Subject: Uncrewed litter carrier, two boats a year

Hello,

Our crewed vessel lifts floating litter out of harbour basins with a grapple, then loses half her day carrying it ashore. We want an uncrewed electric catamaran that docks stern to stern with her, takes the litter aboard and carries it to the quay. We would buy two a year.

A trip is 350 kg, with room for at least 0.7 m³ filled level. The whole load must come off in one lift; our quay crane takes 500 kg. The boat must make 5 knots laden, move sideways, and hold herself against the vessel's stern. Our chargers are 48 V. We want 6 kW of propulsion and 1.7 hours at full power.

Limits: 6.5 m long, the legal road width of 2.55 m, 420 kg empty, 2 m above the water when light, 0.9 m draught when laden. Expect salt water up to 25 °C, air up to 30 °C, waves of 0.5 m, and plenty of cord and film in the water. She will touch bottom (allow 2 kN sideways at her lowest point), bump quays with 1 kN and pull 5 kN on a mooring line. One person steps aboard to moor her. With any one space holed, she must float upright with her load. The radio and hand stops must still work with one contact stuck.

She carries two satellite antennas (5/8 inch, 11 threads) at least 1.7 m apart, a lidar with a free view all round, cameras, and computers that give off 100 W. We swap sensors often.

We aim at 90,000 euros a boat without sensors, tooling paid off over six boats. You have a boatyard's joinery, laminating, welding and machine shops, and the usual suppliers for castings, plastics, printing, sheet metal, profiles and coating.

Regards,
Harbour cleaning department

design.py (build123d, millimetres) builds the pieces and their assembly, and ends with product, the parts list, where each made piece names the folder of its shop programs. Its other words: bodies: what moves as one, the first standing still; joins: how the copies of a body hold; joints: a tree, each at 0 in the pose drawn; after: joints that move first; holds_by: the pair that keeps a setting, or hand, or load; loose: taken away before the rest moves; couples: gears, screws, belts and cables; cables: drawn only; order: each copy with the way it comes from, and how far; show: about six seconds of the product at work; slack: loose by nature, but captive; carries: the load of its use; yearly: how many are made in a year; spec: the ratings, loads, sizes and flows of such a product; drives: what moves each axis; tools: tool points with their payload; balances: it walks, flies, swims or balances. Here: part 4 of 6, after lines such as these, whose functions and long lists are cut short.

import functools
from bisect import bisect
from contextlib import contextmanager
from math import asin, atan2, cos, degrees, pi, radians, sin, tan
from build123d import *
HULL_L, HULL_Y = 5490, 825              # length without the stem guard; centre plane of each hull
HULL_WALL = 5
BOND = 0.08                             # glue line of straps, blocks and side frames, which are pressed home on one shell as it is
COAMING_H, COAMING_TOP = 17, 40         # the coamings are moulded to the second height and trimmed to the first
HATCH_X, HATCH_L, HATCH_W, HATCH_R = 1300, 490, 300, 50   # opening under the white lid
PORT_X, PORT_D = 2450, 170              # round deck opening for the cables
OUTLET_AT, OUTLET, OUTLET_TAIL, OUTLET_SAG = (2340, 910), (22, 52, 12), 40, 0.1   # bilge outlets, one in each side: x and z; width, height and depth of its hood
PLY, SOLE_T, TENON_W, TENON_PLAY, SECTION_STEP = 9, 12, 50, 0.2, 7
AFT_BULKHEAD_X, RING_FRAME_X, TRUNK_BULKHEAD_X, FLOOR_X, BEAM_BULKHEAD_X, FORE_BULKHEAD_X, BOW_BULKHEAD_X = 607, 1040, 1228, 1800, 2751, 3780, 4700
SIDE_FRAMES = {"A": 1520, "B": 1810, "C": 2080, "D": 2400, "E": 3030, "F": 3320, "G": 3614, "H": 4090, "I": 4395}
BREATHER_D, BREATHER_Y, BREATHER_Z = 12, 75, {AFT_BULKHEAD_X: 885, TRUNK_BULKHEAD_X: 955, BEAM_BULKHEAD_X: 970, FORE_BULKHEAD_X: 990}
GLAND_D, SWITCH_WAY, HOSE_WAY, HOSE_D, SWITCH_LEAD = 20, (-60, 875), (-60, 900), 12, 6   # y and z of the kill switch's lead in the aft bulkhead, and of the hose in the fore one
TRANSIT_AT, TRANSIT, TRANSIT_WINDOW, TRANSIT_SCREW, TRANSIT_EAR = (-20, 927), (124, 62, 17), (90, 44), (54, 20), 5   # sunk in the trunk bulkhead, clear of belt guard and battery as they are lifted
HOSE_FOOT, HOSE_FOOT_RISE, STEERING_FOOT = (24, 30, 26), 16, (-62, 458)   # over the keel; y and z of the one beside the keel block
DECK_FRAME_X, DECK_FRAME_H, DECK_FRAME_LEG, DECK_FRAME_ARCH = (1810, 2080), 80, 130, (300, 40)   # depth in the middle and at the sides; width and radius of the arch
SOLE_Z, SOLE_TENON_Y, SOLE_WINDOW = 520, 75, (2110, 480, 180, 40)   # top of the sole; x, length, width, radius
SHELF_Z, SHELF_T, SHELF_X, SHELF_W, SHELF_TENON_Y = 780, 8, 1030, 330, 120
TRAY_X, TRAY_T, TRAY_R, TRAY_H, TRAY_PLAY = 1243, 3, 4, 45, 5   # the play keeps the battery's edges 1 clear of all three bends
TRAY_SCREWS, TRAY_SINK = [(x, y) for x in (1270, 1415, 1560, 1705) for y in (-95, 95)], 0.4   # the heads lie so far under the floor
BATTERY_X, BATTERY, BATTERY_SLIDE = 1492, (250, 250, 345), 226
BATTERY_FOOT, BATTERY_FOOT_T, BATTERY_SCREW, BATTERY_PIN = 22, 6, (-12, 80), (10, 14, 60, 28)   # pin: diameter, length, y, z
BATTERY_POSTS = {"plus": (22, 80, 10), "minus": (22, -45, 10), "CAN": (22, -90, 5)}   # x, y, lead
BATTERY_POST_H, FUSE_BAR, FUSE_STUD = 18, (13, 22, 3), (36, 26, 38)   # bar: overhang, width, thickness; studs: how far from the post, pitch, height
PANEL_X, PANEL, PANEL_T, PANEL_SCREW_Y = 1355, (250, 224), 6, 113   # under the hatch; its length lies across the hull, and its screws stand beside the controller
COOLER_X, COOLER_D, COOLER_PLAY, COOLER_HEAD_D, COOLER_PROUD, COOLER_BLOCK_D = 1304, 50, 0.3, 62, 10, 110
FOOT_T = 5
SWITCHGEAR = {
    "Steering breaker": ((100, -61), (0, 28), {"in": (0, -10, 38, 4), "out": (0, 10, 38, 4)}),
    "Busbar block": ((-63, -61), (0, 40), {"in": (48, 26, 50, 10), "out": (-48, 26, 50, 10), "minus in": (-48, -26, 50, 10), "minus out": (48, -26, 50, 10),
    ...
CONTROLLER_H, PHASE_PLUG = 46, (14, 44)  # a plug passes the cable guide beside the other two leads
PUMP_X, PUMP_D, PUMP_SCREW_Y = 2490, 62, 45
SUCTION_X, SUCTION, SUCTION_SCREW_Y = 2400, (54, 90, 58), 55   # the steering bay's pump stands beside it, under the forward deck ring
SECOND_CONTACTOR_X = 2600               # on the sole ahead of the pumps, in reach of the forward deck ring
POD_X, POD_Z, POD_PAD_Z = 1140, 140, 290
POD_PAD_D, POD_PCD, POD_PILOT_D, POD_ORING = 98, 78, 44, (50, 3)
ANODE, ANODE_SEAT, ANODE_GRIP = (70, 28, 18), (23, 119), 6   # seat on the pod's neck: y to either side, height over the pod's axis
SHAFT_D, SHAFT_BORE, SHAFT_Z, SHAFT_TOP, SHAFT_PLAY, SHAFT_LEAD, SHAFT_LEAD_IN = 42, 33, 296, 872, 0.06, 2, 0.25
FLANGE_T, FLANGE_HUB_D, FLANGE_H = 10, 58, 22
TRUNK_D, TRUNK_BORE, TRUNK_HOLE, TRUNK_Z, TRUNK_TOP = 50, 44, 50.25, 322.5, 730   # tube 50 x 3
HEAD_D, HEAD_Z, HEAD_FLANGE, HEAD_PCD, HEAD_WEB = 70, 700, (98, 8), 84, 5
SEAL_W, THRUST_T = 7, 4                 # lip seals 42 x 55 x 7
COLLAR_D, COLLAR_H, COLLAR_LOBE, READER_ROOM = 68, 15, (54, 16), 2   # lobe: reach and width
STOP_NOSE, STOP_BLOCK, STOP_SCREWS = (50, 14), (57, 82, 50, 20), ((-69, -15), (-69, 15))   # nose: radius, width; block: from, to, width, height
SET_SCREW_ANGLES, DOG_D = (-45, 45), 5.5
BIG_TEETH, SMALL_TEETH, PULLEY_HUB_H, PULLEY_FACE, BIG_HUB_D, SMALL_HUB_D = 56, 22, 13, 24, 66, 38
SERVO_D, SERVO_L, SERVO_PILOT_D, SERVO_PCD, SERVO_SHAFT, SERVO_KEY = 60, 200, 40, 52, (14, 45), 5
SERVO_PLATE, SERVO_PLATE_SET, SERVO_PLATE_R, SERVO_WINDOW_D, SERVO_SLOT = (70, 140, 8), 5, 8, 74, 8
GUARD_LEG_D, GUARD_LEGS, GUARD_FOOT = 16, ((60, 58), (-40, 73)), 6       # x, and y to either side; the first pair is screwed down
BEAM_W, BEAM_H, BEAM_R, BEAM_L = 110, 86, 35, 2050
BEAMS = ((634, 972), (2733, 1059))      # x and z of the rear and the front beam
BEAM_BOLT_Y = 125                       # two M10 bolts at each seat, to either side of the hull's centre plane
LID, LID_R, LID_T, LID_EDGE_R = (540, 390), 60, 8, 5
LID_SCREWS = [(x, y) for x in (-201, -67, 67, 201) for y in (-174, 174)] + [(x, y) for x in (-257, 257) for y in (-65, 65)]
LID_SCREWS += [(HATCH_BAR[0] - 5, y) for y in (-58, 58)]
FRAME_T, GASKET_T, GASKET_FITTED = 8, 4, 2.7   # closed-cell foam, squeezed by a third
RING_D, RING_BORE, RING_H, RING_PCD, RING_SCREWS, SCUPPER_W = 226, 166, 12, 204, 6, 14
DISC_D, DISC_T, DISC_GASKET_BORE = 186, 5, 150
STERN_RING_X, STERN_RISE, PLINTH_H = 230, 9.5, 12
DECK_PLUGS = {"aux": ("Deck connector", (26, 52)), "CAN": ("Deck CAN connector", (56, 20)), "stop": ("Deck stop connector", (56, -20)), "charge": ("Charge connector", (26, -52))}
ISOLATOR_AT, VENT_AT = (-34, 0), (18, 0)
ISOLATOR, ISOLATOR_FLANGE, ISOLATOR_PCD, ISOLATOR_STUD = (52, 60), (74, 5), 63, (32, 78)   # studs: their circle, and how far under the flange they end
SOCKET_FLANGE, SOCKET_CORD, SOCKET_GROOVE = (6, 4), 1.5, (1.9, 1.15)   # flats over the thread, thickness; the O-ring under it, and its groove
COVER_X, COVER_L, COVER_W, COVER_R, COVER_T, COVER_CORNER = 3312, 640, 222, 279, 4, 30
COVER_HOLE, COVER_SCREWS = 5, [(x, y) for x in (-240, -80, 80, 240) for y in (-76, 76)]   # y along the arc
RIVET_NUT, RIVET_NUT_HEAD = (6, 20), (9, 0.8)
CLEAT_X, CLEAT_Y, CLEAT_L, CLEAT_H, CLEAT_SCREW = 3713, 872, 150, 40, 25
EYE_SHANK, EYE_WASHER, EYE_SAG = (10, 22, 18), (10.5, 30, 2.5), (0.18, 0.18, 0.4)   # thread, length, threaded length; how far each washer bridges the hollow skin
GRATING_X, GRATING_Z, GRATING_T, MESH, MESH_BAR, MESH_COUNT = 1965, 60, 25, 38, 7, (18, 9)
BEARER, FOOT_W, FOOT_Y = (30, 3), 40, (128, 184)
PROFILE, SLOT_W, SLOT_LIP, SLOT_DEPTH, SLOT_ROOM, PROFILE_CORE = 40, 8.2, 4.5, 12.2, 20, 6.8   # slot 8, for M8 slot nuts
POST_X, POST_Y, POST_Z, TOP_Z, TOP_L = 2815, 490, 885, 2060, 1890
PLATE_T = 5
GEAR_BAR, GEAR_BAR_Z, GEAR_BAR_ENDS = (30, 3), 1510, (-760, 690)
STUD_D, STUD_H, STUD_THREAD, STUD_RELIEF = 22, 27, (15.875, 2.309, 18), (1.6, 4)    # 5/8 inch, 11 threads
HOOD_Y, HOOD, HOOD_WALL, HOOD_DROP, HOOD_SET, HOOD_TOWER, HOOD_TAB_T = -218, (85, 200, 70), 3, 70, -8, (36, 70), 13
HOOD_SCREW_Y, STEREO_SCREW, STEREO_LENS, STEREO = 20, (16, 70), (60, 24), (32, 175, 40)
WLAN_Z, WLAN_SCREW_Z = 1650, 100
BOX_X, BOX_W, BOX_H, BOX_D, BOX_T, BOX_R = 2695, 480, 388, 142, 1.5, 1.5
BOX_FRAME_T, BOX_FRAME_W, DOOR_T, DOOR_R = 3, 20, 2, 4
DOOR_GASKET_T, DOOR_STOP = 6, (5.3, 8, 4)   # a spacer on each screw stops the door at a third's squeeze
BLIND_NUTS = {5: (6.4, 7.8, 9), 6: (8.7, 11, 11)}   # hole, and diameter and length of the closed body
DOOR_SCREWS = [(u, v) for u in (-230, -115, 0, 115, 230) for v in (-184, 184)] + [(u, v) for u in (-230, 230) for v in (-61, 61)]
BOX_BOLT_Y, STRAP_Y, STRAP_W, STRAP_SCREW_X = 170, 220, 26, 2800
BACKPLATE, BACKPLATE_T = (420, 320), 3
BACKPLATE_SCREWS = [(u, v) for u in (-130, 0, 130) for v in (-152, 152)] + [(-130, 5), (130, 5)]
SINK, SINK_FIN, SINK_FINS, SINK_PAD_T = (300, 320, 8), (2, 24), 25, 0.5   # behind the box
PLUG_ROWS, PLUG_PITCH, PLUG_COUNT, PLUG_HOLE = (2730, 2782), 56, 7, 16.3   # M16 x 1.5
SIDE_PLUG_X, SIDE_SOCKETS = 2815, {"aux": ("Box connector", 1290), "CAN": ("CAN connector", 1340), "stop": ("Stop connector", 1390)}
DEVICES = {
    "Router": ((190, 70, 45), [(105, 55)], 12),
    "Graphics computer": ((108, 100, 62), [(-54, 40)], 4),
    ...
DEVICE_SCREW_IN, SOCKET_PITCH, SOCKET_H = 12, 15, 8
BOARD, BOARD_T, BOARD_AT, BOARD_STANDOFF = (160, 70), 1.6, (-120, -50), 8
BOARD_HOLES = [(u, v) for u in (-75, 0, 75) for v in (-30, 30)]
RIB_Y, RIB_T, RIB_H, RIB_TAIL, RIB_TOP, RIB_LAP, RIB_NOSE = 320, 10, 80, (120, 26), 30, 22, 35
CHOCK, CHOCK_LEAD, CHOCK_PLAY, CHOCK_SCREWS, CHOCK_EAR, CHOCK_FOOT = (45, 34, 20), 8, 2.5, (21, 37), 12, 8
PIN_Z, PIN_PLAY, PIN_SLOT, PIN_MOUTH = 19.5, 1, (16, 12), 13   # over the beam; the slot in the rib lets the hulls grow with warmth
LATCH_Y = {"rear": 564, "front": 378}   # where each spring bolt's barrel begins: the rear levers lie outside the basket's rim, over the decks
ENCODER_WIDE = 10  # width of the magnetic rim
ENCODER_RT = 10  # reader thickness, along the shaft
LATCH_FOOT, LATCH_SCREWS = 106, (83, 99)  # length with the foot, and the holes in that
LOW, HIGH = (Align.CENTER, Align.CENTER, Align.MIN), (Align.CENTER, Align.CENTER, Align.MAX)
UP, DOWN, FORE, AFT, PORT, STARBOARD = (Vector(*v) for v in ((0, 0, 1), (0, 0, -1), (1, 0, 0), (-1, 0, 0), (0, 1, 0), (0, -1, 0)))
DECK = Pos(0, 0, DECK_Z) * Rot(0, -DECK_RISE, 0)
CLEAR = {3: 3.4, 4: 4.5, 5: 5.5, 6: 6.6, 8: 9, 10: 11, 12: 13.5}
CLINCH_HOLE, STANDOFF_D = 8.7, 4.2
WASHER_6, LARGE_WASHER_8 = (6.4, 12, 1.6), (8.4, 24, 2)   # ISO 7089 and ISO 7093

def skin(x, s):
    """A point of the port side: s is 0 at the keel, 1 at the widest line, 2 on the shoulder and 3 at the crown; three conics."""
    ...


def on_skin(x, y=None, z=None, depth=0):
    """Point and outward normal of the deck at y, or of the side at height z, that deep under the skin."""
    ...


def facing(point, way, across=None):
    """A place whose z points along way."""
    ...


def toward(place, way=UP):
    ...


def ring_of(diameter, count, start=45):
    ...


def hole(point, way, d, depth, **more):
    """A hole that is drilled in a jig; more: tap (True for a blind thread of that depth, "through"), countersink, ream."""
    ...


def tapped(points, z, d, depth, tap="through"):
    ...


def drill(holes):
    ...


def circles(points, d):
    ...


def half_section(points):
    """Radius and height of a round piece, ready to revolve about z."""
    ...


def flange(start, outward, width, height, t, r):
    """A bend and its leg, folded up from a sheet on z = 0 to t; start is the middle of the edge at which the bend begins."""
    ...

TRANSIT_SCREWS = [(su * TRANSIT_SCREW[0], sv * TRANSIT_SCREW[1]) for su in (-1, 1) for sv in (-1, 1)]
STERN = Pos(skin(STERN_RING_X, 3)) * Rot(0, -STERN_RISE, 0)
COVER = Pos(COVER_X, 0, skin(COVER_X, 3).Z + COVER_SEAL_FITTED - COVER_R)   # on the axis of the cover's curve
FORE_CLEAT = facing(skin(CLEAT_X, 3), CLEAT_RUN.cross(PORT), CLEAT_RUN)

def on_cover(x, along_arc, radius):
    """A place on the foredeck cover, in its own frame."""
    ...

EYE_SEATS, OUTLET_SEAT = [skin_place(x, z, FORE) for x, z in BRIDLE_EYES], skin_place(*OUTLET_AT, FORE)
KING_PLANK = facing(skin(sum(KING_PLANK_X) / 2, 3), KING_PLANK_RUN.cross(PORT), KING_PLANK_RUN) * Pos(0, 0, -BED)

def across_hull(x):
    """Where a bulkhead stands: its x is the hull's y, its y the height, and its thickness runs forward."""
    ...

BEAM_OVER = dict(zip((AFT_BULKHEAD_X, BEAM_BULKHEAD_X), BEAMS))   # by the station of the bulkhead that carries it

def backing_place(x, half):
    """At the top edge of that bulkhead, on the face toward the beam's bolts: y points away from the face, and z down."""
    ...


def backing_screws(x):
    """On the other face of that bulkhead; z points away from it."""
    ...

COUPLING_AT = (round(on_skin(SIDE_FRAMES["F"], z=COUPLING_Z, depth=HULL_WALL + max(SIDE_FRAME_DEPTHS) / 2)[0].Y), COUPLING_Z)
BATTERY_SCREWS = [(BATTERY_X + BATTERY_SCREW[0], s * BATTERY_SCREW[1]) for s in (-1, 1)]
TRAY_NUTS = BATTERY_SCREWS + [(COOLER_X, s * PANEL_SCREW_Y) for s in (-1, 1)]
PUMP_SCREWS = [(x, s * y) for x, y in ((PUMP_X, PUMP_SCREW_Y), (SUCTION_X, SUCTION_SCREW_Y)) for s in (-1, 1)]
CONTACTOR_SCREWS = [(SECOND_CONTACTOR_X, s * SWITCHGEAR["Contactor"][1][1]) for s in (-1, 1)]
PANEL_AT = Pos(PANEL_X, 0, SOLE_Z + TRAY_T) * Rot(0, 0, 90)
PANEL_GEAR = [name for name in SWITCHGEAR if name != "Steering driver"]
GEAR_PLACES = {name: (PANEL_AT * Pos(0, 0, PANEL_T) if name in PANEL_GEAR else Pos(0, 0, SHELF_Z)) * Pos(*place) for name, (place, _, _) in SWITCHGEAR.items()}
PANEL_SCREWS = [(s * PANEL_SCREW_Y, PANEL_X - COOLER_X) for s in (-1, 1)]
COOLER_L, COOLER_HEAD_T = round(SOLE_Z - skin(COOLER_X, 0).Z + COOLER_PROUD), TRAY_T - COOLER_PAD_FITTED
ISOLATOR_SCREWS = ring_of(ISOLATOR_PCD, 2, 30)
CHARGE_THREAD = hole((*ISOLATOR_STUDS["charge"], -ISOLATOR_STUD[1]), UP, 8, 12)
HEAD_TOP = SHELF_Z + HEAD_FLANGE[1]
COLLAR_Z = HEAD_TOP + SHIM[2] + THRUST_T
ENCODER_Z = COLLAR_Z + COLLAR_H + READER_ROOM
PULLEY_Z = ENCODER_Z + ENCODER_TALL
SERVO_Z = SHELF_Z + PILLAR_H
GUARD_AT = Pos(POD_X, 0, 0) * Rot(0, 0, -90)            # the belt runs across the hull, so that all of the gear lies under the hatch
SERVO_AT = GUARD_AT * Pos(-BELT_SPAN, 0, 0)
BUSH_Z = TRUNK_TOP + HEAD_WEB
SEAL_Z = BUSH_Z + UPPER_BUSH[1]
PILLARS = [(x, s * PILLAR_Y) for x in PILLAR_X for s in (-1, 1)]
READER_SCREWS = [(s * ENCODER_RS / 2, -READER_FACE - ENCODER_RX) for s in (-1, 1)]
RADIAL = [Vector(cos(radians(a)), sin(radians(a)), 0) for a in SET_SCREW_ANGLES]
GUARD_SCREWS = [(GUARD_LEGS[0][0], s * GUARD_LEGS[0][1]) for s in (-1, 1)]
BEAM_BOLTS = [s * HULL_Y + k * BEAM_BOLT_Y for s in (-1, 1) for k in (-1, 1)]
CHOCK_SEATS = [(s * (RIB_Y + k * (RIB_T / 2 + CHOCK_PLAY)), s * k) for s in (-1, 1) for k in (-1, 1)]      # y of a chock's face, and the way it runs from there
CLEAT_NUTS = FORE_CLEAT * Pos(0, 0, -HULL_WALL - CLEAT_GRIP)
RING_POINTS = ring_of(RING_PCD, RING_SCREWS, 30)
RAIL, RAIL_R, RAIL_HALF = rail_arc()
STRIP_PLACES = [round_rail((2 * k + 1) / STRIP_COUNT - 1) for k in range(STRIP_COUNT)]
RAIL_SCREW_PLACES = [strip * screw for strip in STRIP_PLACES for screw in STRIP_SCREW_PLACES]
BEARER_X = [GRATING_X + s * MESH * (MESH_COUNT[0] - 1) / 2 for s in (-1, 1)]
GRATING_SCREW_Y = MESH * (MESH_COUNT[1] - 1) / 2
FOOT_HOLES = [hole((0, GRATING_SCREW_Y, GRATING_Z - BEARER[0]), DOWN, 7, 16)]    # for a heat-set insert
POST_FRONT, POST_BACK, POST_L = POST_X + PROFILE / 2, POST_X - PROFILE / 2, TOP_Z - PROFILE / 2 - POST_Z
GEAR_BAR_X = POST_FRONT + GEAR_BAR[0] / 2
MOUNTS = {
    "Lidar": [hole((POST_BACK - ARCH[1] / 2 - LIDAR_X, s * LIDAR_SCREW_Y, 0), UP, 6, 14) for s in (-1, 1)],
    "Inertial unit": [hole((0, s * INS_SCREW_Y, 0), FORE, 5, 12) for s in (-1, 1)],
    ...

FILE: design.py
# where each unit's lead is plugged on, and which way it leaves
LEADS = {"Lidar": ((56, 0, 12), FORE), "Inertial unit": ((30, 30, -46), DOWN), "Wind sensor": ((0, -50, 25), STARBOARD), "Bow camera": ((-5, 0, -72), DOWN),
         "Stereo camera": ((0, 0, -50), DOWN), "Small camera": ((-42, 0, -35), AFT), "Radio stop receiver": ((-42, -20, -45), AFT), "Dome camera": ((0, 64, 20), PORT),
         "Mobile antenna": ((-24, 0, 22), AFT), "Radio antenna": ((-24, 0, 22), AFT), "Satellite antenna": ((34, 0, -10), DOWN), "Hanging antenna": ((-34, 0, -60), AFT),
         "WLAN unit": ((-45, -28, -30), AFT)}


def plug_and_mounts(name):
    point, way = LEADS[name]
    with Locations(facing(point, way)):
        Cylinder(5.5, 16, align=HIGH)
    drill(MOUNTS.get(name, []))


def make_satellite_antenna():
    with BuildPart() as antenna:
        with BuildSketch(Plane.XZ):
            with BuildLine():
                Polyline((0, 66), (0, 0), (20, 0), (22, 4), (48, 4), (52, 22), (84, 28), (86, 36))
                Spline((86, 36), (52, 57), (0, 66), tangents=((-1, 1), (-1, 0)))
            make_face()
        revolve(axis=Axis.Z)
        drill([hole((0, 0, 0), UP, STUD_THREAD[0], STUD_THREAD[2] + 3)])
        plug_and_mounts("Satellite antenna")
    return antenna.part


def make_lidar():
    with BuildPart() as lidar:
        revolve(half_section([(0, 0), (43.5, 0), (43.5, 24), (40, 24), (39, 54), (42, 54), (42, 60), (20, 60), (20, 74), (0, 74)]), Axis.Z)
        with Locations((0, 0, 60)), PolarLocations(30, 18):
            Box(22, 3, 14, align=LOW)
        plug_and_mounts("Lidar")
    return lidar.part


def make_lidar_window():
    with BuildPart() as window:
        revolve(half_section([(40, 24), (41.5, 24), (40.5, 54), (39, 54)]), Axis.Z)
    return window.part


def make_inertial_unit():
    with BuildPart() as unit:
        Box(62, 96, 76, align=(Align.MIN, Align.CENTER, Align.CENTER))
        fillet(unit.edges().filter_by(Axis.X), 6)
        plug_and_mounts("Inertial unit")
    return unit.part


def make_wind_sensor():
    """The wind passes through the gap under its cap."""
    with BuildPart() as sensor:
        revolve(half_section([(0, 0), (40, 0), (40, 48), (56, 62), (60, 76), (0, 76)]), Axis.Z)
        revolve(half_section([(0, 92), (61, 92), (61, 100), (48, 108), (0, 111)]), Axis.Z)
        with Locations((0, 0, 76)), PolarLocations(50, 4, 45):
            Cylinder(4, 16, align=LOW)
        plug_and_mounts("Wind sensor")
    return sensor.part


def make_bow_camera():
    with BuildPart() as camera:
        with BuildSketch(Plane.XZ):
            Polygon((-15, -66), (150, -66), (150, 0), (-15, 0), align=None)
        extrude(amount=34, both=True)
        fillet(camera.edges().filter_by(Axis.X), 10)
        plug_and_mounts("Bow camera")
    return camera.part


def make_camera_shade():
    with BuildPart() as shade:
        with BuildSketch(Plane((150, 0, -33), x_dir=PORT, z_dir=FORE)):
            RectangleRounded(64, 50, 10)
        extrude(amount=75)
        with Locations(facing((225, 0, -33), AFT)):
            Cylinder(20, 50, align=LOW, mode=Mode.SUBTRACT)
    return shade.part


def make_stereo_camera():
    with BuildPart() as camera:
        Box(STEREO[0] - 4, *STEREO[1:], align=HIGH)
        fillet(camera.edges().filter_by(Axis.X), 5)
        with Locations(*[facing((0, s * STEREO_LENS[0], -STEREO[2] / 2), FORE) for s in (-1, 1)]):
            Cylinder(STEREO_LENS[1] / 2 - 2, STEREO[0] / 2 - 1, align=LOW)
        plug_and_mounts("Stereo camera")
    return camera.part


def make_small_camera():
    with BuildPart() as camera:
        Box(66, 76, 78, align=HIGH)
        fillet(camera.edges().filter_by(Axis.X), 8)
        with Locations(facing((33, 0, -42), FORE)):
            Cylinder(25, 28, align=LOW)
            with Locations((0, 0, 28)):
                Cone(15, 21, 8, align=HIGH, mode=Mode.SUBTRACT)
        plug_and_mounts("Small camera")
    return camera.part


def make_dome_camera():
    with BuildPart() as camera:
        with BuildSketch(Plane.XZ):
            with BuildLine():
                Polyline((0, 80), (0, 0), (56, 0), (56, 34), (48, 38))
                Spline((48, 38), (34, 67), (0, 80), tangents=((0, 1), (-1, 0)))
            make_face()
        revolve(axis=Axis.Z)
        plug_and_mounts("Dome camera")
    return camera.part


def make_radio_stop_receiver():
    with BuildPart() as receiver:
        Box(66, 90, 140, align=HIGH)
        fillet(receiver.edges().filter_by(Axis.X), 7)
        plug_and_mounts("Radio stop receiver")
        with Locations(facing((-42, 20, -45), AFT)):
            Cylinder(5.5, 16, align=HIGH)
    return receiver.part


def rod_antenna(name, r, height):
    with BuildPart() as antenna:
        revolve(half_section([(0, 0), (14, 0), (14, 45), (r, 55), (r, height - 20), (r + 1.5, height - 20), (r + 1.5, height - 3), (r - 2, height), (0, height)]), Axis.Z)
        plug_and_mounts(name)
    return antenna.part


def make_mobile_antenna():
    return rod_antenna("Mobile antenna", 10, 400)


def make_radio_antenna():
    return rod_antenna("Radio antenna", 8, 380)


def make_hanging_antenna():
    with BuildPart() as antenna:
        revolve(half_section([(0, -258), (20, -258), (25, -252), (25, -240), (24, -240), (24, -4), (20, 0), (4, 0), (4, 15.5), (0, 15.5)]), Axis.Z)
        plug_and_mounts("Hanging antenna")
    return antenna.part


def make_wlan_unit():
    with BuildPart() as unit:
        Box(70, 56, 2 * WLAN_SCREW_Z - 30, align=(Align.CENTER, Align.MAX, Align.CENTER))
        fillet(unit.edges().filter_by(Axis.Z).group_by(Axis.Y)[0], 14)
        Box(32, PLATE_T, 2 * WLAN_SCREW_Z + 28, align=(Align.CENTER, Align.MAX, Align.CENTER))
        drill([hole((0, 0, s * WLAN_SCREW_Z), STARBOARD, CLEAR[8], PLATE_T) for s in (-1, 1)])
        plug_and_mounts("WLAN unit")
    return unit.part


# ---------------------------------------------------------------- electronics box; its x is the boat's y, its y the height, and it opens forward
BOX_Z = BEAMS[1][1] + BEAM_H / 2 + BOX_H / 2
BOX = facing((BOX_X, 0, BOX_Z), FORE, PORT)
BOX_TOP = BOX_Z + BOX_H / 2
TOP_PLUGS = [facing((x, (k - (PLUG_COUNT - 1) / 2) * PLUG_PITCH, BOX_TOP), UP) for x in PLUG_ROWS for k in range(PLUG_COUNT)]
SIDE_PLUGS = {(s, name): facing((SIDE_PLUG_X, s * BOX_W / 2, z), PORT * s) for s in (-1, 1) for name, (_, z) in SIDE_SOCKETS.items()}
STRAP_NUTS = [facing((STRAP_SCREW_X, s * STRAP_Y, BOX_TOP), UP) for s in (-1, 1)]
BOX_BOLTS = [facing((BEAMS[1][0], s * BOX_BOLT_Y, BOX_TOP - BOX_H), DOWN) for s in (-1, 1)]
BOX_BREATHER = facing((SIDE_PLUG_X, 0, BOX_TOP - BOX_H), DOWN, FORE)
BOX_FRAME_HOLES = [hole((*p, BOX_FRAME_T), DOWN, BLIND_NUTS[5][0], BOX_FRAME_T) for p in DOOR_SCREWS]      # for blind nuts: no thread opens into the box
STRAP_HOLES = tapped([(GEAR_BAR_X - STRAP_SCREW_X, 0)], PLATE_T, 6, PLATE_T)


def make_box_tub():
    """Its four corners are welded shut; their beads are left out."""
    w, h = BOX_W - 2 * (BOX_T + BOX_R), BOX_H - 2 * (BOX_T + BOX_R)
    with BuildPart() as tub:
        with BuildSketch():
            Rectangle(w, h)
            circles(BACKPLATE_SCREWS, CLEAR[5])
        extrude(amount=BOX_T)
        for s in (-1, 1):
            add(flange((s * w / 2, 0, 0), FORE * s, h - BOX_T, BOX_D, BOX_T, BOX_R))
            add(flange((0, s * h / 2, 0), PORT * s, w - BOX_T, BOX_D, BOX_T, BOX_R))
        for places, d in (([*TOP_PLUGS, BOX_BREATHER], PLUG_HOLE), (SIDE_PLUGS.values(), PLUG_HOLE), (STRAP_NUTS, CLINCH_HOLE), (BOX_BOLTS, CLEAR[8])):
            drill([hole(p.position, toward(p, DOWN), d, BOX_T) for p in (BOX.inverse() * place for place in places)])
    return tub.part


def make_box_frame():
    with BuildPart() as frame:
        with BuildSketch():
            RectangleRounded(BOX_W, BOX_H, DOOR_R)
            RectangleRounded(BOX_W - 2 * BOX_FRAME_W, BOX_H - 2 * BOX_FRAME_W, 6, mode=Mode.SUBTRACT)
        extrude(amount=BOX_FRAME_T)
        drill(BOX_FRAME_HOLES)
    return frame.part


def make_door_gasket():
    with BuildPart() as gasket:
        with BuildSketch():
            RectangleRounded(BOX_W, BOX_H, DOOR_R)
            RectangleRounded(BOX_W - 2 * BOX_FRAME_W, BOX_H - 2 * BOX_FRAME_W, 6, mode=Mode.SUBTRACT)
            circles(DOOR_SCREWS, DOOR_STOP[1])
        extrude(amount=DOOR_GASKET_T)
    return gasket.part


def make_box_door():
    with BuildPart() as door:
        with BuildSketch():
            RectangleRounded(BOX_W, BOX_H, DOOR_R)
            circles(DOOR_SCREWS, CLEAR[5])
        extrude(amount=DOOR_T)
    return door.part


def make_box_strap():
    length = GEAR_BAR_X - STRAP_SCREW_X
    with BuildPart() as strap:
        with BuildSketch():
            with Locations((length / 2, 0)):
                SlotCenterToCenter(length, STRAP_W)
            Circle(CLEAR[6] / 2, mode=Mode.SUBTRACT)
        extrude(amount=PLATE_T)
        drill(STRAP_HOLES)
    return strap.part


def device_screws(name):
    return [(s * (DEVICES[name][0][0] / 2 - DEVICE_SCREW_IN), 0) for s in (-1, 1)]


def device_sockets(name):
    (_, height, _), _, count = DEVICES[name]
    return [((k - (count - 1) / 2) * SOCKET_PITCH, height / 2 - 12) for k in range(count)]


BACKPLATE_HOLES = [hole((u + du, v + dv, 0), UP, CLEAR[4], BACKPLATE_T, countersink=9.4) for name, (_, places, _) in DEVICES.items() for u, v in places for du, dv in device_screws(name)]
SINK_HOLES = [hole((*p, 0), DOWN, 5, 6.5) for p in BACKPLATE_SCREWS]


def make_back_plate():
    """Lies flat on the back wall, and passes the units' 100 W through it to the heat sink."""
    with BuildPart() as plate:
        with BuildSketch():
            RectangleRounded(*BACKPLATE, 6)
            circles(BACKPLATE_SCREWS, CLEAR[5])
            circles([(BOARD_AT[0] + u, BOARD_AT[1] + v) for u, v in BOARD_HOLES], STANDOFF_D)
        extrude(amount=BACKPLATE_T)
        drill(BACKPLATE_HOLES)
    return plate.part


def make_heat_sink():
    """Its fins stand upright, and its threads are blind."""
    width, height, base = SINK
    with BuildPart() as sink:
        Box(width, height, base, align=HIGH)
        with Locations((0, 0, -base)), GridLocations((width - SINK_FIN[0]) / (SINK_FINS - 1), 1, SINK_FINS, 1):
            Box(SINK_FIN[0], height, SINK_FIN[1], align=HIGH)
        drill(SINK_HOLES)
    return sink.part


def make_thermal_pad():
    """It also seals the screw holes in the back wall."""
    with BuildPart() as pad:
        with BuildSketch():
            Rectangle(*SINK[:2])
            circles(BACKPLATE_SCREWS, CLEAR[5])
        extrude(amount=-SINK_PAD_T)
    return pad.part


def device(name, fins):
    """A cased unit with a row of plugged sockets, and cooling fins under them."""
    width, height, depth = DEVICES[name][0]
    with BuildPart() as case:
        with BuildSketch():
            RectangleRounded(width, height, 4)
        extrude(amount=depth)
        with Locations(*[(u, v, depth) for u, v in device_sockets(name)]):
            Box(11, 9, SOCKET_H, align=LOW)
        if fins:
            with Locations((0, -12, depth)), GridLocations((width - 16) / (fins - 1), 1, fins, 1):
                Box(4, height - 32, 6, align=HIGH, mode=Mode.SUBTRACT)
        drill([hole((u, v, 0), UP, 4, 8) for u, v in device_screws(name)])
    return case.part


def make_router():
    return device("Router", 0)


def make_graphics_computer():
    return device("Graphics computer", 12)


def make_satellite_receiver():
    return device("Satellite receiver", 0)


def make_mini_pc():
    return device("Mini PC", 14)


def make_board_computer():
    return device("Board computer", 9)


def make_converter():
    return device("Converter", 16)


def make_stop_board():
    """Two stop loops hold a force-guided relay each: one switches the plus of all four contactor coils, and the other their minus."""
    with BuildPart() as board:
        with BuildSketch():
            Rectangle(*BOARD)
            circles(BOARD_HOLES, 3.2)
        extrude(amount=BOARD_T)
    return board.part


# ---------------------------------------------------------------- putting it together: each call places copies and adds its step to the order
PLACES, JOINS, BODIES, CABLES, SCREWS, STEPS = {}, [], {"frame": []}, [], {}, [[]]
SIDES = {-1: "starboard", 1: "port"}
SCREW_STANDARD = {"Cap": "ISO4762 M", "Button": "ISO7380 M", "Countersunk": "ISO10642 M", "Set": "ISO4026 M", "Wood": "WOOD ", "Tapping": "TAPPING "}


def xyz(vector, digits=3):
    return [round(v, digits) + 0 for v in vector]


def enlist(name, places, body="frame"):
    known = PLACES.setdefault(name, [])
    names = [f"{name}-{len(known) + k + 1}" for k in range(len(places))]
    known += places
    BODIES.setdefault(body, []).extend(names)
    return names


def step(names, way, travel, **more):
    STEPS[-1].append({"put": names, **(more or {"from": xyz(way, 5), "travel": travel})})
    return STEPS[-1][-1]


def put(name, *places, way=UP, travel=60, body="frame", joins=(), **more):
    """joins: pairs of another copy and the kind of join."""
    names = enlist(name, places, body)
    step(names, way, travel, **more)
    JOINS.extend([copy, other, how] for copy in names for other, how in joins)
    return names[0] if len(names) == 1 else names


def put_along_axes(name, *places, travel=40, **more):
    """Each copy comes in along its own z; those that point the same way share a step."""
    batches = {}
    for place in places:
        batches.setdefault(tuple(xyz(toward(place))), []).append(place)
    return [put(name, *batch, way=toward(batch[0]), travel=travel, **more) for batch in batches.values()]


def screws(kind, d, length, *places, sunk=0, **more):
    name = f"{kind} screw {SCREW_STANDARD[kind].split(' ')[1]}{d}x{length}"
    SCREWS[name] = f"{SCREW_STANDARD[kind]}{d}x{length}"
    put_along_axes(name, *places, travel=length + sunk + 5, **more)


@contextmanager
def group(name, way=UP, travel=100, **more):
    """What is put inside is built aside, and then goes in as one."""
    STEPS.append([])
    yield
    steps = STEPS.pop()
    STEPS[-1].append({"group": name, "steps": steps})
    step(["@" + name], way, travel).update(more)


def spots(place, points, z):
    return [place * Pos(*p, z) for p in points]


def turned_over(place):
    return place * Rot(180, 0, 0)


def other_side(place):
    """The mirror image of a place across y = 0, for a piece that is the same from either end."""
    def flip(v):
        return Vector(v.X, -v.Y, v.Z)
    return facing(flip(place.position), flip(toward(place)), -flip(toward(place, FORE)))


def on_side(side, place):
    return place if side > 0 else other_side(place)


def hull_place(side):
    return Pos(0, side * HULL_Y, 0)


def fit_steering(side, keel):
    """Trunk, servo and pod go on the inner frame while it is still open on all sides; returns the trunk and the copies that drive."""
    hull, pod, servo = hull_place(side), f"{SIDES[side]} pod", f"{SIDES[side]} servo"
    shaft_at, servo_at, guard_at = hull * Pos(POD_X, 0, 0), hull * SERVO_AT, hull * GUARD_AT

    def radial(radius, z):
        return [shaft_at * facing(way * radius + UP * z, way) for way in RADIAL]

    head = put("Trunk head", shaft_at * Pos(0, 0, SHELF_Z), travel=100)
    screws("Button", 6, 16, *spots(shaft_at, ring_of(HEAD_PCD, 4), HEAD_TOP))
    put("Stop block", shaft_at * Pos(0, 0, SHELF_Z))
    screws("Cap", 8, 30, *spots(shaft_at, STOP_SCREWS, SHELF_Z + STOP_BLOCK[3]))
    put("Upper bush", shaft_at * Pos(0, 0, BUSH_Z), travel=80, joins=[(head, "press")])
    trunk = put("Trunk", shaft_at * Pos(0, 0, TRUNK_Z), way=DOWN, travel=330, joins=[(other, "glue") for other in (head, *keel)])
    put("Lower bush", shaft_at * Pos(0, 0, TRUNK_Z), way=DOWN, joins=[(trunk, "press")])

    with group(f"{SIDES[side]} pod on its shaft", DOWN, 600):
        pod_at = shaft_at * Pos(0, 0, POD_Z)
        flange_ = put("Shaft flange", shaft_at * Pos(0, 0, POD_PAD_Z), body=pod)
        shaft = put("Steering shaft", shaft_at * Pos(0, 0, SHAFT_Z), body=pod, joins=[(flange_, "weld")])
        put("Pod O-ring", shaft_at * Pos(0, 0, POD_PAD_Z - 0.8), way=DOWN, body=pod)
        thruster = enlist("Pod", [pod_at], pod) + enlist("Pod rotor", [pod_at], f"{SIDES[side]} rotor")
        step(thruster, DOWN, 40)
        screws("Cap", 8, 20, *spots(shaft_at, ring_of(POD_PCD, 4), POD_PAD_Z + FLANGE_T), body=pod)
        seats = [pod_at * facing((0, s * ANODE_SEAT[0], ANODE_SEAT[1]), PORT * s, FORE) for s in (-1, 1)]
        put_along_axes("Anode", *seats, body=pod)
        screws("Cap", 6, 16, *[seat * Pos(0, 0, ANODE_GRIP) for seat in seats], sunk=ANODE[2], body=pod)
    for k in (1, 2):
        put("Lip seal", turned_over(shaft_at * Pos(0, 0, SEAL_Z + k * SEAL_W)), travel=110, joins=[(head, "press")])
    put("Shim", shaft_at * Pos(0, 0, HEAD_TOP), travel=100)
    put("Thrust washer", shaft_at * Pos(0, 0, COLLAR_Z - THRUST_T), travel=100)
    put("Collar", shaft_at * Pos(0, 0, COLLAR_Z), travel=100, body=pod)
    put_along_axes("Dog point screw", *radial(SHAFT_D / 2 + 12, COLLAR_Z + COLLAR_H / 2), travel=22, body=pod)
    put("Encoder ring", shaft_at * Pos(0, 0, ENCODER_Z) * Rot(0, 0, SET_SCREW_ANGLES[0]), travel=80, body=pod)
    screws("Set", 4, 8, *radial((SHAFT_D - SHAFT_PLAY) / 2 + 8, ENCODER_Z + ENCODER_WIDE + 4), body=pod)
    put("Reader standoff", *spots(shaft_at, READER_SCREWS, SHELF_Z))
    put("Encoder reader", shaft_at * Pos(0, 0, ENCODER_Z) * Rot(0, 0, -90))
    screws("Cap", 3, 12, *spots(shaft_at, READER_SCREWS, ENCODER_Z + ENCODER_RT - 3.2))

    put("Servo pillar", *spots(servo_at, PILLARS, SHELF_Z))
    with group(f"{SIDES[side]} servo on its plate", UP, 290):
        motor = enlist("Servo", [servo_at * Pos(0, 0, SERVO_Z) * Rot(0, 0, -90)]) + enlist("Servo output", [servo_at * Pos(0, 0, SERVO_Z)], servo)
        step(motor, UP, 40)
        put("Servo plate", servo_at * Pos(0, 0, SERVO_Z))
        screws("Cap", 5, 16, *spots(servo_at, ring_of(SERVO_PCD, 4), SERVO_Z + SERVO_PLATE[2]))
        small = put("Servo pulley", servo_at * Pos(0, 0, PULLEY_Z), body=servo)
        screws("Set", 6, 10, servo_at * facing((SMALL_HUB_D / 2, 0, PULLEY_Z + PULLEY_HUB_H / 2), FORE), body=servo)
    big = put("Shaft pulley", shaft_at * Pos(0, 0, PULLEY_Z), body=pod)
    put_along_axes("Dog point screw", *radial(SHAFT_D / 2 + 12, PULLEY_Z + PULLEY_HUB_H / 2), travel=22, body=pod)
    put("Cable guide", shaft_at * Pos(0, 0, SHAFT_TOP), body=pod, joins=[(shaft, "press")])
    belt = put("Belt", servo_at * Pos(0, 0, PULLEY_Z + PULLEY_HUB_H + PULLEY_FACE / 2), in_place="wound")      # endless: it is slipped on with the servo slid in
    put("Servo washer", *spots(servo_at, PILLARS, SERVO_Z + SERVO_PLATE[2]))
    screws("Cap", 6, 55, *spots(servo_at, PILLARS, SERVO_Z + SERVO_PLATE[2] + WASHER_6[2]))
    put("Belt guard", guard_at * Pos(0, 0, SHELF_Z), travel=110)
    screws("Cap", 5, 14, *spots(guard_at, GUARD_SCREWS, SHELF_Z + GUARD_FOOT), sunk=100)
    fit_gear(side, ["Steering driver"])
    return trunk, {"servo": motor, "thruster": thruster, "pulleys": [small, big], "belt": belt}


def fit_gear(side, names):
    """Screws switchgear down; returns its copies."""
    places = {name: hull_place(side) * GEAR_PLACES[name] for name in names}
    units = {name: put(name, place, travel=100) for name, place in places.items()}
    screws("Cap", 5, 10, *[place * Pos(*[s * v for v in SWITCHGEAR[name][1]], FOOT_T) for name, place in places.items() for s in (-1, 1)])
    return units


def fit_tray_and_pump(side):
    hull = hull_place(side)
    with group(f"{SIDES[side]} tray"):
        tray = put("Battery tray", hull * Pos(0, 0, SOLE_Z))
        put_along_axes("Clinch nut", *map(turned_over, spots(hull, TRAY_NUTS, SOLE_Z)), joins=[(tray, "press")])
    screws("Wood", 4, 14, *spots(hull, TRAY_SCREWS, SOLE_Z + TRAY_T - TRAY_SINK))
    put("Bilge pump", hull * Pos(PUMP_X, 0, SOLE_Z), travel=120)
    put("Suction pump", hull * Pos(SUCTION_X, 0, SOLE_Z))
    screws("Tapping", 4.2, 16, *spots(hull, PUMP_SCREWS, SOLE_Z + PANEL_T))
    put("Second contactor", hull * Pos(SECOND_CONTACTOR_X, 0, SOLE_Z))
    screws("Tapping", 4.2, 16, *spots(hull, CONTACTOR_SCREWS, SOLE_Z + FOOT_T))


def fit_power(side):
    """Battery and switchgear go in through the hatch of the closed hull, and every terminal lies under it."""
    hull, panel = hull_place(side), hull_place(side) * PANEL_AT
    put("Battery", hull * Pos(BATTERY_X, 0, SOLE_Z + TRAY_T), path=[[-BATTERY_SLIDE, 0, 0], [0, 0, 620]])
    screws("Cap", 6, 14, *spots(hull, BATTERY_SCREWS, SOLE_Z + TRAY_T + BATTERY_FOOT_T))
    put("Cooler pad", hull * Pos(COOLER_X, 0, SOLE_Z + COOLER_HEAD_T), travel=520)
    with group(f"{SIDES[side]} power plate", UP, 520):
        put("Power plate", panel)
        controller = fit_gear(side, PANEL_GEAR)["Motor controller"]
    screws("Cap", 6, 14, *spots(panel, PANEL_SCREWS, PANEL_T))
    put("Phase plug", *[phase_plug(side, key) for key in "UVW"], joins=[(controller, "press")])
    put("Fuse", battery_post(side, "plus"), travel=200)
    screws("Cap", 8, 12, battery_post(side, "plus") * Pos(0, 0, FUSE_BAR[2]))


def fit_deck_straps(side, shell, bed):
    """What laps the seam under the deck is bonded into the left shell first; returns that, and the two deck frames."""
    hull, bonded = hull_place(side), [(shell, "glue")]
    laps = [put(name, hull, way=STARBOARD, joins=bonded) for name in ("Transom strap", "Stern strap", "Afterdeck strap", "Foredeck strap", "Bow strap", "Forefoot strap", "Stemhead strap", "Stem knee")]
    with group(f"{SIDES[side]} king plank", STARBOARD, 220):
        plank = put("King plank", hull * KING_PLANK, joins=bonded)
        arches = [put(name, hull * across_hull(x), way=DOWN, joins=[(plank, "glue"), (bed, "glue")]) for name, x in zip(("Aft deck frame", "Fore deck frame"), DECK_FRAME_X)]
    with group(f"{SIDES[side]} cleat pad", STARBOARD, 120):
        pad = put("Cleat pad", hull, joins=bonded)
        put_along_axes("Cleat backing", hull * CLEAT_NUTS, joins=[(pad, "glue")], path=[xyz(toward(CLEAT_NUTS, DOWN * 40))])
    return [*laps, plank, pad], arches


def side_frame_place(side, half, key):
    x = SIDE_FRAMES[key]
    return hull_place(side) * (across_hull(x) if half > 0 else facing((x + PLY, 0, 0), AFT, STARBOARD))


def coupling_place(side, half):
    """The left one's hose leaves aft, and the right one's forward."""
    return side_frame_place(side, half, "F") * Pos(*COUPLING_AT, PLY)

def close_hull(side, keel, frames, sole, backings):
    """The open half shells get their side frames, skin fittings and bow foam, and close round the inner frame; returns them, left first."""
    hull, shells, laps, arches = hull_place(side), [], [], []
    for half, word in ((1, "Left"), (-1, "Right")):
        name = f"{word} shell" if half == side else f"{word} inner shell"
        with group(f"{SIDES[side]} hull, {name.lower()}", PORT * half, 420):
            shell = put(name, hull)
            JOINS.extend([shell, other, "glue"] for other in keel + laps + shells)
            sides = {key: put(f"Side frame {key}", side_frame_place(side, half, key), way=STARBOARD * half, travel=220, joins=[(shell, "glue"), *[(sole, "glue")] * (x < BEAM_BULKHEAD_X)])
                     for key, x in SIDE_FRAMES.items()}
            put("Hose coupling", coupling_place(side, half), joins=[(sides["F"], "glue")], path=[xyz(FORE * half * 45), xyz(STARBOARD * half * 200)])
            put_along_axes("Pump outlet", pump_outlet(side, half), travel=60)
            put_along_axes("Connector nut", turned_over(pump_outlet(side, half) * Pos(0, 0, -HULL_WALL - OUTLET_SAG)), travel=45)
            if half != side:
                washers = [turned_over(eye * Pos(0, 0, -HULL_WALL - sag)) for eye, sag in zip(bridle_eyes(side), EYE_SAG)]
                put_along_axes("Bridle eye", *bridle_eyes(side))
                put_along_axes("Eye washer", *washers, travel=25)
                put_along_axes("Lock nut M10", *[place * Pos(0, 0, EYE_WASHER[2]) for place in washers], travel=25)
            put(f"{word} bow foam", hull, in_place="poured", joins=[(shell, "glue")])
            bed = put(f"{word} frame bed", hull, in_place="poured", joins=[(other, "glue") for other in (shell, *frames, *arches, *backings[half])])
            if half > 0:
                laps, arches = fit_deck_straps(side, shell, bed)
        shells.append(shell)
    return shells


@contextmanager
def deck_ring(seat):
    """What is put inside is clamped between gasket and ring."""
    put("Ring gasket", seat, way=toward(seat))
    yield
    put("Deck ring", seat, way=toward(seat), travel=120)
    screws("Button", 5, 20, *spots(seat, RING_POINTS, RING_H))


def socket_plate(side):
    """Its upper face; x points inboard."""
    return hull_place(side) * DECK * Pos(PORT_X, 0, COAMING_H + BOND + FRAME_T + GASKET_FITTED + DISC_T) * Rot(0, 0, -90 * side)


def charge_fuse(side):
    return turned_over(socket_plate(side) * Pos(*ISOLATOR_AT) * Pos(CHARGE_THREAD["at"]))


def fit_sockets(ring, sockets, **more):
    """sockets: pairs of a piece and its place on a panel; each has an O-ring under its flange."""
    put_along_axes(ring, *[place * Pos(0, 0, SOCKET_GROOVE[1] - SOCKET_CORD / 2) for _, place in sockets])
    for name in dict(sockets):
        put_along_axes(name, *[place for piece, place in sockets if piece == name], **more)


def fit_socket_plate(side):
    top = socket_plate(side)
    with group(f"{SIDES[side]} socket plate", toward(top), 150):
        put("Socket plate", top * Pos(0, 0, -DISC_T))
        put_along_axes("Isolator", top * Pos(*ISOLATOR_AT), travel=100)
        screws("Button", 4, 10, *spots(top * Pos(*ISOLATOR_AT), ISOLATOR_SCREWS, ISOLATOR_FLANGE[1]))
        put_along_axes("Vent", top * Pos(*VENT_AT))
        fit_sockets("Deck O-ring", [(piece, top * Pos(*point)) for piece, point in DECK_PLUGS.values()])
        put_along_axes("Charge fuse", charge_fuse(side))
        screws("Cap", 8, 12, charge_fuse(side) * Pos(0, 0, FUSE_BAR[2]))


def pump_outlet(side, half):
    return hull_place(side) * on_side(half, OUTLET_SEAT)


def on_bulkhead(side, x, y, z):
    """On the after face of a bulkhead; z points aft."""
    return hull_place(side) * facing((x, y, z), AFT, PORT)


def hose_feet(side):
    """At the lowest point of the steering bay and of the two forward spaces, by the station of the bulkhead that each is bonded to."""
    feet = {x: Pos(x + PLY, 0, skin(x, 0).Z + HOSE_FOOT_RISE) for x in (BEAM_BULKHEAD_X, FORE_BULKHEAD_X)}
    feet[TRUNK_BULKHEAD_X] = Pos(TRUNK_BULKHEAD_X, *STEERING_FOOT) * Rot(0, 0, 180)
    return {x: hull_place(side) * place for x, place in feet.items()}


def seal_bulkheads(side, bulkheads):
    """bulkheads: their copies, by station."""
    def bond(name, x, y, z):
        put_along_axes(name, on_bulkhead(side, x, y, z), travel=25, joins=[(bulkheads[x], "glue")])

    for x, z in BREATHER_Z.items():
        bond("Bulkhead vent", x, BREATHER_Y, z)
    bond("Lead gland", AFT_BULKHEAD_X, *SWITCH_WAY)
    bond("Hose gland", FORE_BULKHEAD_X, *HOSE_WAY)
    for x, place in hose_feet(side).items():
        put("Hose foot", place, way=toward(place, FORE) + UP, travel=50, joins=[(bulkheads[x], "glue")])
    transit = hull_place(side) * across_hull(TRUNK_BULKHEAD_X) * Pos(*TRANSIT_AT)
    put("Cable transit", transit, way=AFT)
    screws("Wood", 4, 14, *map(turned_over, spots(transit, TRANSIT_SCREWS, -TRANSIT_EAR)))


def fit_backings(side, bulkheads):
    """bulkheads: their copies, by station; returns the backings in each half of the hull."""
    hull, backings = hull_place(side), {half: [] for half in SIDES}
    for x in BEAM_OVER:
        for half in SIDES:
            place = hull * backing_place(x, half)
            backings[half].append(put("Beam backing", place, way=toward(place, PORT), joins=[(bulkheads[x], "glue")]))
        seats = [hull * seat for seat in backing_screws(x)]
        put_along_axes("Bulkhead washer", *seats)
        screws("Cap", 8, 20, *[seat * Pos(0, 0, LARGE_WASHER_8[2]) for seat in seats])
    return backings


def phase_plug(side, key):
    return hull_place(side) * GEAR_PLACES["Motor controller"] * Pos(*SWITCHGEAR["Motor controller"][2][key][:2], CONTROLLER_H)


def bridle_eyes(side):
    """On the inner side of a hull, each with its hole along the boat."""
    return [hull_place(side) * on_side(-side, seat) for seat in EYE_SEATS]


def battery_post(side, key):
    """Its x points to starboard, the way that the fuse holder lies."""
    x, y, _ = BATTERY_POSTS[key]
    return hull_place(side) * Pos(BATTERY_X + x, y, SOLE_Z + TRAY_T + BATTERY[2] + BATTERY_POST_H) * Rot(0, 0, -90)


def rivet_nut_place(x, y):
    """In line with the cover's screw, its head just on the deck."""
    radius = COVER_R
    for _ in range(3):
        point = (COVER * on_cover(x, abs(y), radius)).position
        deck, normal = on_skin(point.X, y=point.Y)
        radius -= (point - deck).dot(normal)
    return COVER * on_cover(x, y, radius + RIVET_NUT_HEAD[0] / 2 * sin(radians(normal.get_angle(toward(on_cover(x, abs(y), radius))))))


def fit_deck(side, shells, trunk_bulkhead):
    hull, bonded = hull_place(side), [(shell, "glue") for shell in shells]
    hatch, port = spots(hull * DECK, [(HATCH_X, 0), (PORT_X, 0)], COAMING_H + BOND + FRAME_T)
    stern = hull * STERN * Pos(0, 0, PLINTH_H)
    for name, seat, points in (("Hatch frame", hatch, LID_SCREWS), ("Ring base", port, RING_POINTS), ("Stern plinth", stern, RING_POINTS)):
        base = put(name, seat, way=toward(seat), joins=bonded + [(trunk_bulkhead, "glue")] * (seat is hatch))
        put_along_axes("Insert M5", *spots(seat, points, 0), joins=[(base, "press")])      # set with heat
    fit_power(side)
    put("Hatch gasket", hatch, way=toward(hatch))
    put("Hatch lid", hatch * Pos(0, 0, GASKET_FITTED), way=toward(hatch))
    screws("Button", 5, 20, *spots(hatch, LID_SCREWS, GASKET_FITTED + LID_T))
    with deck_ring(port):
        fit_socket_plate(side)
    with deck_ring(stern):
        put_along_axes("Switch plate", stern * Pos(0, 0, GASKET_FITTED))
    put_along_axes("Kill switch", stern * Pos(0, 0, GASKET_FITTED + DISC_T), travel=70)

    for half, shell in zip((1, -1), shells):
        put_along_axes("Rivet nut", *[hull * rivet_nut_place(x, y) for x, y in COVER_SCREWS if y * half > 0], joins=[(shell, "crimp")])
    put("Cover gasket", hull * COVER)
    put("Foredeck cover", hull * COVER)
    screws("Button", 4, 20, *[hull * COVER * on_cover(x, y, COVER_R + COVER_T) for x, y in COVER_SCREWS])
    fit_cleat(hull * FORE_CLEAT, 70)

    rail = hull * on_side(side, RAIL)
    put("Rub rail", rail, way=PORT * side, joins=[(shells[::side][0], "glue")])
    put("Rail strip", *[rail * place for place in STRIP_PLACES], way=PORT * side)
    screws("Wood", 3, 16, *[rail * place for place in RAIL_SCREW_PLACES])
    put("Stem guard", hull, way=FORE + UP, joins=bonded)

    if side < 0:
        deck = hull * DECK
        for name, x in zip(("Aft grating foot", "Fore grating foot"), BEARER_X):
            for turn, shell in zip((0, 180), shells):
                place = deck * Pos(x, 0, 0) * Rot(0, 0, turn)
                foot = put(name, place, joins=[(shell, "glue")])
                put_along_axes("Insert M6", place * Pos(FOOT_HOLES[0]["at"]), joins=[(foot, "press")])      # set with heat
        put("Grating bearer", *spots(deck, [(x, 0) for x in BEARER_X], GRATING_Z - BEARER[0] / 2))
        put("Grating", deck * Pos(GRATING_X, 0, GRATING_Z))
        corners = [(x, s * GRATING_SCREW_Y) for x in BEARER_X for s in (-1, 1)]
        put("Grating clip", *spots(deck, corners, GRATING_Z + GRATING_T))
        screws("Cap", 6, 70, *spots(deck, corners, GRATING_Z + GRATING_T + 2))


REAR_CLEATS = {side: Pos(BEAMS[0][0], side * CLEAT_Y, BEAMS[0][1] + BEAM_H / 2) * Rot(0, 0, 90) for side in SIDES}


def fit_cleat(place, length):
    put("Cleat", place)
    screws("Countersunk", 6, length, *spots(place, [(-CLEAT_SCREW, 0), (CLEAT_SCREW, 0)], CLEAT_H))


def fit_hull(side):
    hull = hull_place(side)

    def bond(name, place, way, *others, travel=60):
        return put(name, hull * place, way=way, travel=travel, joins=[(other, "glue") for other in others])

    sole = put("Sole", hull * Pos(0, 0, SOLE_Z))
    floor = bond("Floor", across_hull(FLOOR_X), DOWN, sole)
    middle = bond("Trunk bulkhead", across_hull(TRUNK_BULKHEAD_X), AFT, sole)
    front = bond("Beam bulkhead", across_hull(BEAM_BULKHEAD_X), FORE, sole)
    shelf = bond("Steering shelf", Pos(0, 0, SHELF_Z), AFT, middle)
    ring = bond("Ring frame", across_hull(RING_FRAME_X), DOWN, shelf)
    block = bond("Keel block", Pos(), DOWN, ring, middle, travel=120)
    cooler = bond("Keel cooler", Pos(COOLER_X, 0, SOLE_Z), UP, sole, travel=120)
    collar = bond("Cooler block", Pos(), DOWN, cooler, travel=80)
    strap = bond("Keel strap", Pos(), DOWN, floor, middle, front, ring, block, collar, cooler, travel=140)
    aft, fore, bow = (bond(name, across_hull(x), UP, strap) for name, x in (("Aft bulkhead", AFT_BULKHEAD_X), ("Fore bulkhead", FORE_BULKHEAD_X), ("Bow bulkhead", BOW_BULKHEAD_X)))
    bulkheads = {AFT_BULKHEAD_X: aft, TRUNK_BULKHEAD_X: middle, BEAM_BULKHEAD_X: front, FORE_BULKHEAD_X: fore}
    backings = fit_backings(side, bulkheads)
    seal_bulkheads(side, bulkheads)
    trunk, drive = fit_steering(side, (block, strap))
    fit_tray_and_pump(side)
    fit_deck(side, close_hull(side, [strap, block, collar, cooler, trunk], [floor, middle, front, ring, aft, fore, bow], sole, backings), middle)
    return drive


LATCHES = {(side, end): Pos(x, side * y, z + BEAM_H / 2) * Rot(0, 0, 90 * side) for side in SIDES for (end, y), (x, z) in zip(LATCH_Y.items(), BEAMS)}
LATCH_PARTS = {}


def latch_name(side, end):
    return f"{SIDES[side]} {end} pin"


def fit_latch(side, end):
    """Its bolt is pushed through both chocks, which lines the barrel up; the lever points aft."""
    place, piece = LATCHES[side, end], f"{end.capitalize()} latch"
    LATCH_PARTS[side, end] = enlist(f"{piece} barrel", [place]) + enlist(f"{piece} bolt", [place * Pos(0, 0, PIN_Z) * Rot(90 - 90 * side, 0, 0)], latch_name(side, end))
    step(LATCH_PARTS[side, end], UP, 0, path=[[0, side * 45, 0], [0, 0, 120]])
    screws("Button", 6, 16, *spots(place, [(u, 0) for u in LATCH_SCREWS], CHOCK_FOOT))


def fit_beams():
    for end, (x, z), eye_y in zip(LATCH_Y, BEAMS, (HULL_Y - BEAM_BOLT_Y, HULL_Y + BEAM_BOLT_Y)):
        put("Beam saddle", *[hull_place(side) * Pos(x, 0, z) for side in SIDES], travel=120)
        put(f"{end.capitalize()} beam", Pos(x, 0, z), travel=140)
        screws("Cap", 10, 110, *[Pos(x, y, z + BEAM_H / 2) for y in BEAM_BOLTS if abs(y) != eye_y])
        chocks = [facing((x, y, z + BEAM_H / 2), FORE * way, PORT * way) for y, way in CHOCK_SEATS]
        put("Basket chock", *chocks)
        screws("Button", 6, 16, *[chock * facing((u, CHOCK_FOOT, 0), PORT) for chock in chocks for u in CHOCK_SCREWS])
        for side in SIDES:
            fit_latch(side, end)
        put("Beam eye bolt", *[Pos(x, y, z + BEAM_H / 2) for y in BEAM_BOLTS if abs(y) == eye_y], travel=130)
    for place in REAR_CLEATS.values():
        fit_cleat(place, 50)


BACK = BOX * Pos(0, 0, BOX_T)
STOP_BOARD = BACK * Pos(*BOARD_AT, BOARD_STANDOFF)
DEVICE_PLACES = {name: spots(BACK, places, BACKPLATE_T) for name, (_, places, _) in DEVICES.items()}


def down_post(side, lane):
    x, y = POST_BACK + 6 + 7 * lane, side * (POST_Y - PROFILE / 2 - 4)
    return [(x, y, 1850 - 8 * lane), (x, y, 1600 + 16 * lane)]


def past_rib(side, z):
    """Tied between post and box, ahead of the way that the basket's rib is lifted."""
    return [(POST_X, side * (RIB_Y + 70), z), (POST_X, side * (RIB_Y - 70), z + 30)]


def coil(x, y, z, r):
    """Spare length, in two turns that hang in a plane across the boat; it comes down on the side y + r, and goes up on the other."""
    return [(x + 2 * k, y + r * (1, -1, -1, 1)[k % 4], z + abs(r) * (-1, -1, 1, 1)[k % 4]) for k in range(10)]


# sensor, its copy, the way to the box, the unit inside that it is plugged into; in the order of the plugs on the box
SENSOR_RUNS = [
    ("Mobile antenna", 0, [(2760, -700, 1590), (2772, -470, 1575), *past_rib(-1, 1570)], "Router"),
    ("WLAN unit", 0, [(2720, -470, 1590), *past_rib(-1, 1620)], "Router"),
    ("Stereo camera", 0, [(2850, -200, 1850), *coil(2850, -265, 1790, 65), (2868, -330, 1880), (2800, -150, 1880), (2745, -70, 1720)], "Graphics computer"),
    ("Hanging antenna", 0, [(2725, 10, 1820)], "Router"),
    ("Inertial unit", 0, [(2775, 70, 2085), (2770, 160, 2010), (2790, 300, 1950), *down_post(1, 0), *past_rib(1, 1640)], "Mini PC"),
    ("Bow camera", 0, [(2800, 110, 1800)], "Graphics computer"),
    ("Radio stop receiver", 0, [(2750, 600, 1560), (2772, 470, 1575), *past_rib(1, 1570)], "radio"),
    ("Small camera", 0, [(2780, -560, 1550), (2780, -470, 1555), *past_rib(-1, 1555)], "Router"),
    ("Small camera", 1, [(2783, -340, 1520), (2815, -335, 1590), past_rib(-1, 1600)[1]], "Router"),
    ("Satellite antenna", 0, [(2892, -940, 1950), (2862, -760, 2010), (2862, -560, 1900), (2915, -480, 1600), *coil(2925, -380, 1320, -100), (2940, -260, 1620), (2860, -140, 1690)], "Satellite receiver"),
    ("Dome camera", 0, [(2840, 110, 1620)], "Router"),
    ("Wind sensor", 0, [(2892, -95, 1940), (2860, -40, 1720)], "Board computer"),
    ("Lidar", 0, [(2875, 140, 2225), (2852, 235, 2090), (2852, 245, 2005), (2826, 320, 1985), *down_post(1, 3), *past_rib(1, 1680)], "Router"),
    ("Satellite antenna", 1, [(2892, 940, 1950), (2862, 760, 2010), (2862, 500, 1900), (2885, 510, 1600), *coil(2880, 450, 1370, 100), (2895, 330, 1620), (2840, 230, 1690)], "Satellite receiver"),
]
SENSOR_SOCKETS = {"Mobile antenna": "Coax connector", "Hanging antenna": "Coax connector", "Satellite antenna": "Coax connector", "Radio stop receiver": "Radio connector",
                  "Inertial unit": "Sensor connector", "Wind sensor": "Sensor connector"}      # the others have a data connector


def fit_box():
    with group("electronics box"):
        tub = put("Box tub", BOX)
        put_along_axes("Blind clinch nut", *[turned_over(p * Pos(0, 0, -BOX_T)) for p in STRAP_NUTS], joins=[(tub, "press")], path=[[0, 0, -40], [120, 0, 0]])
        frame = put("Box frame", BOX * Pos(0, 0, BOX_D), way=FORE, joins=[(tub, "weld")])
        for point in DOOR_SCREWS:
            put("Door nut", turned_over(BOX * Pos(*point, BOX_D)), joins=[(frame, "press")], path=[[-3, 0, 0], xyz(toward(BOX, Vector(point) * -0.25)), [60, 0, 0]])
        put("Box strap", *[Pos(p.position) for p in STRAP_NUTS])
        screws("Cap", 6, 12, *[p * Pos(0, 0, PLATE_T) for p in STRAP_NUTS])
        sockets = [*[(SENSOR_SOCKETS.get(name, "Data connector"), place) for (name, *_), place in zip(SENSOR_RUNS, TOP_PLUGS)],
                   *[(SIDE_SOCKETS[name][0], place) for (_, name), place in SIDE_PLUGS.items()]]
        fit_sockets("Box O-ring", sockets)
        put_along_axes("Connector nut", *[turned_over(p * Pos(0, 0, -BOX_T)) for _, p in sockets], travel=25)
        put_along_axes("Box breather", BOX_BREATHER)
        put_along_axes("Breather nut", turned_over(BOX_BREATHER * Pos(0, 0, -BOX_T)), travel=25)
    screws("Cap", 8, 100, *[p * Pos(0, 0, BEAM_H) for p in BOX_BOLTS])
    for name, depth in (("Sealing washer", BOX_T), ("Lock nut M8", BOX_T + 2)):
        put_along_axes(name, *[turned_over(p * Pos(0, 0, -depth)) for p in BOX_BOLTS], travel=25)
    put("Thermal pad", BOX, way=AFT)
    put("Heat sink", BOX * Pos(0, 0, -SINK_PAD_T), way=AFT)
    with group("back plate", FORE, 170):
        plate = put("Back plate", BACK)
        put("Board standoff", *spots(BACK * Pos(*BOARD_AT), BOARD_HOLES, 0), way=AFT, joins=[(plate, "press")])
        put("Stop board", STOP_BOARD, way=FORE)
        screws("Cap", 3, 8, *spots(STOP_BOARD, BOARD_HOLES, BOARD_T))
        for name, places in DEVICE_PLACES.items():
            put(name, *places, way=FORE, travel=90)
        screws("Countersunk", 4, 8, *[BACK * facing(h["at"] + UP * 0.22, DOWN) for h in BACKPLATE_HOLES])
    screws("Cap", 5, 10, *spots(BACK, BACKPLATE_SCREWS, BACKPLATE_T))
    rim = BOX * Pos(0, 0, BOX_D + BOX_FRAME_T)
    put("Door gasket", rim, way=FORE)
    put("Door stop", *spots(rim, DOOR_SCREWS, 0), way=FORE)
    put("Box door", rim * Pos(0, 0, DOOR_STOP[2]), way=FORE)
    put("Nylon washer", *spots(rim, DOOR_SCREWS, DOOR_STOP[2] + DOOR_T), way=FORE)
    screws("Button", 5, 16, *spots(rim, DOOR_SCREWS, DOOR_STOP[2] + DOOR_T + 1))


TOP_LOW, TOP_HIGH, BAR_LOW, BAR_HIGH = TOP_Z - PROFILE / 2, TOP_Z + PROFILE / 2, GEAR_BAR_Z - GEAR_BAR[0] / 2, GEAR_BAR_Z + GEAR_BAR[0] / 2
HOOD_AT = Pos(POST_FRONT, HOOD_Y, TOP_Z)
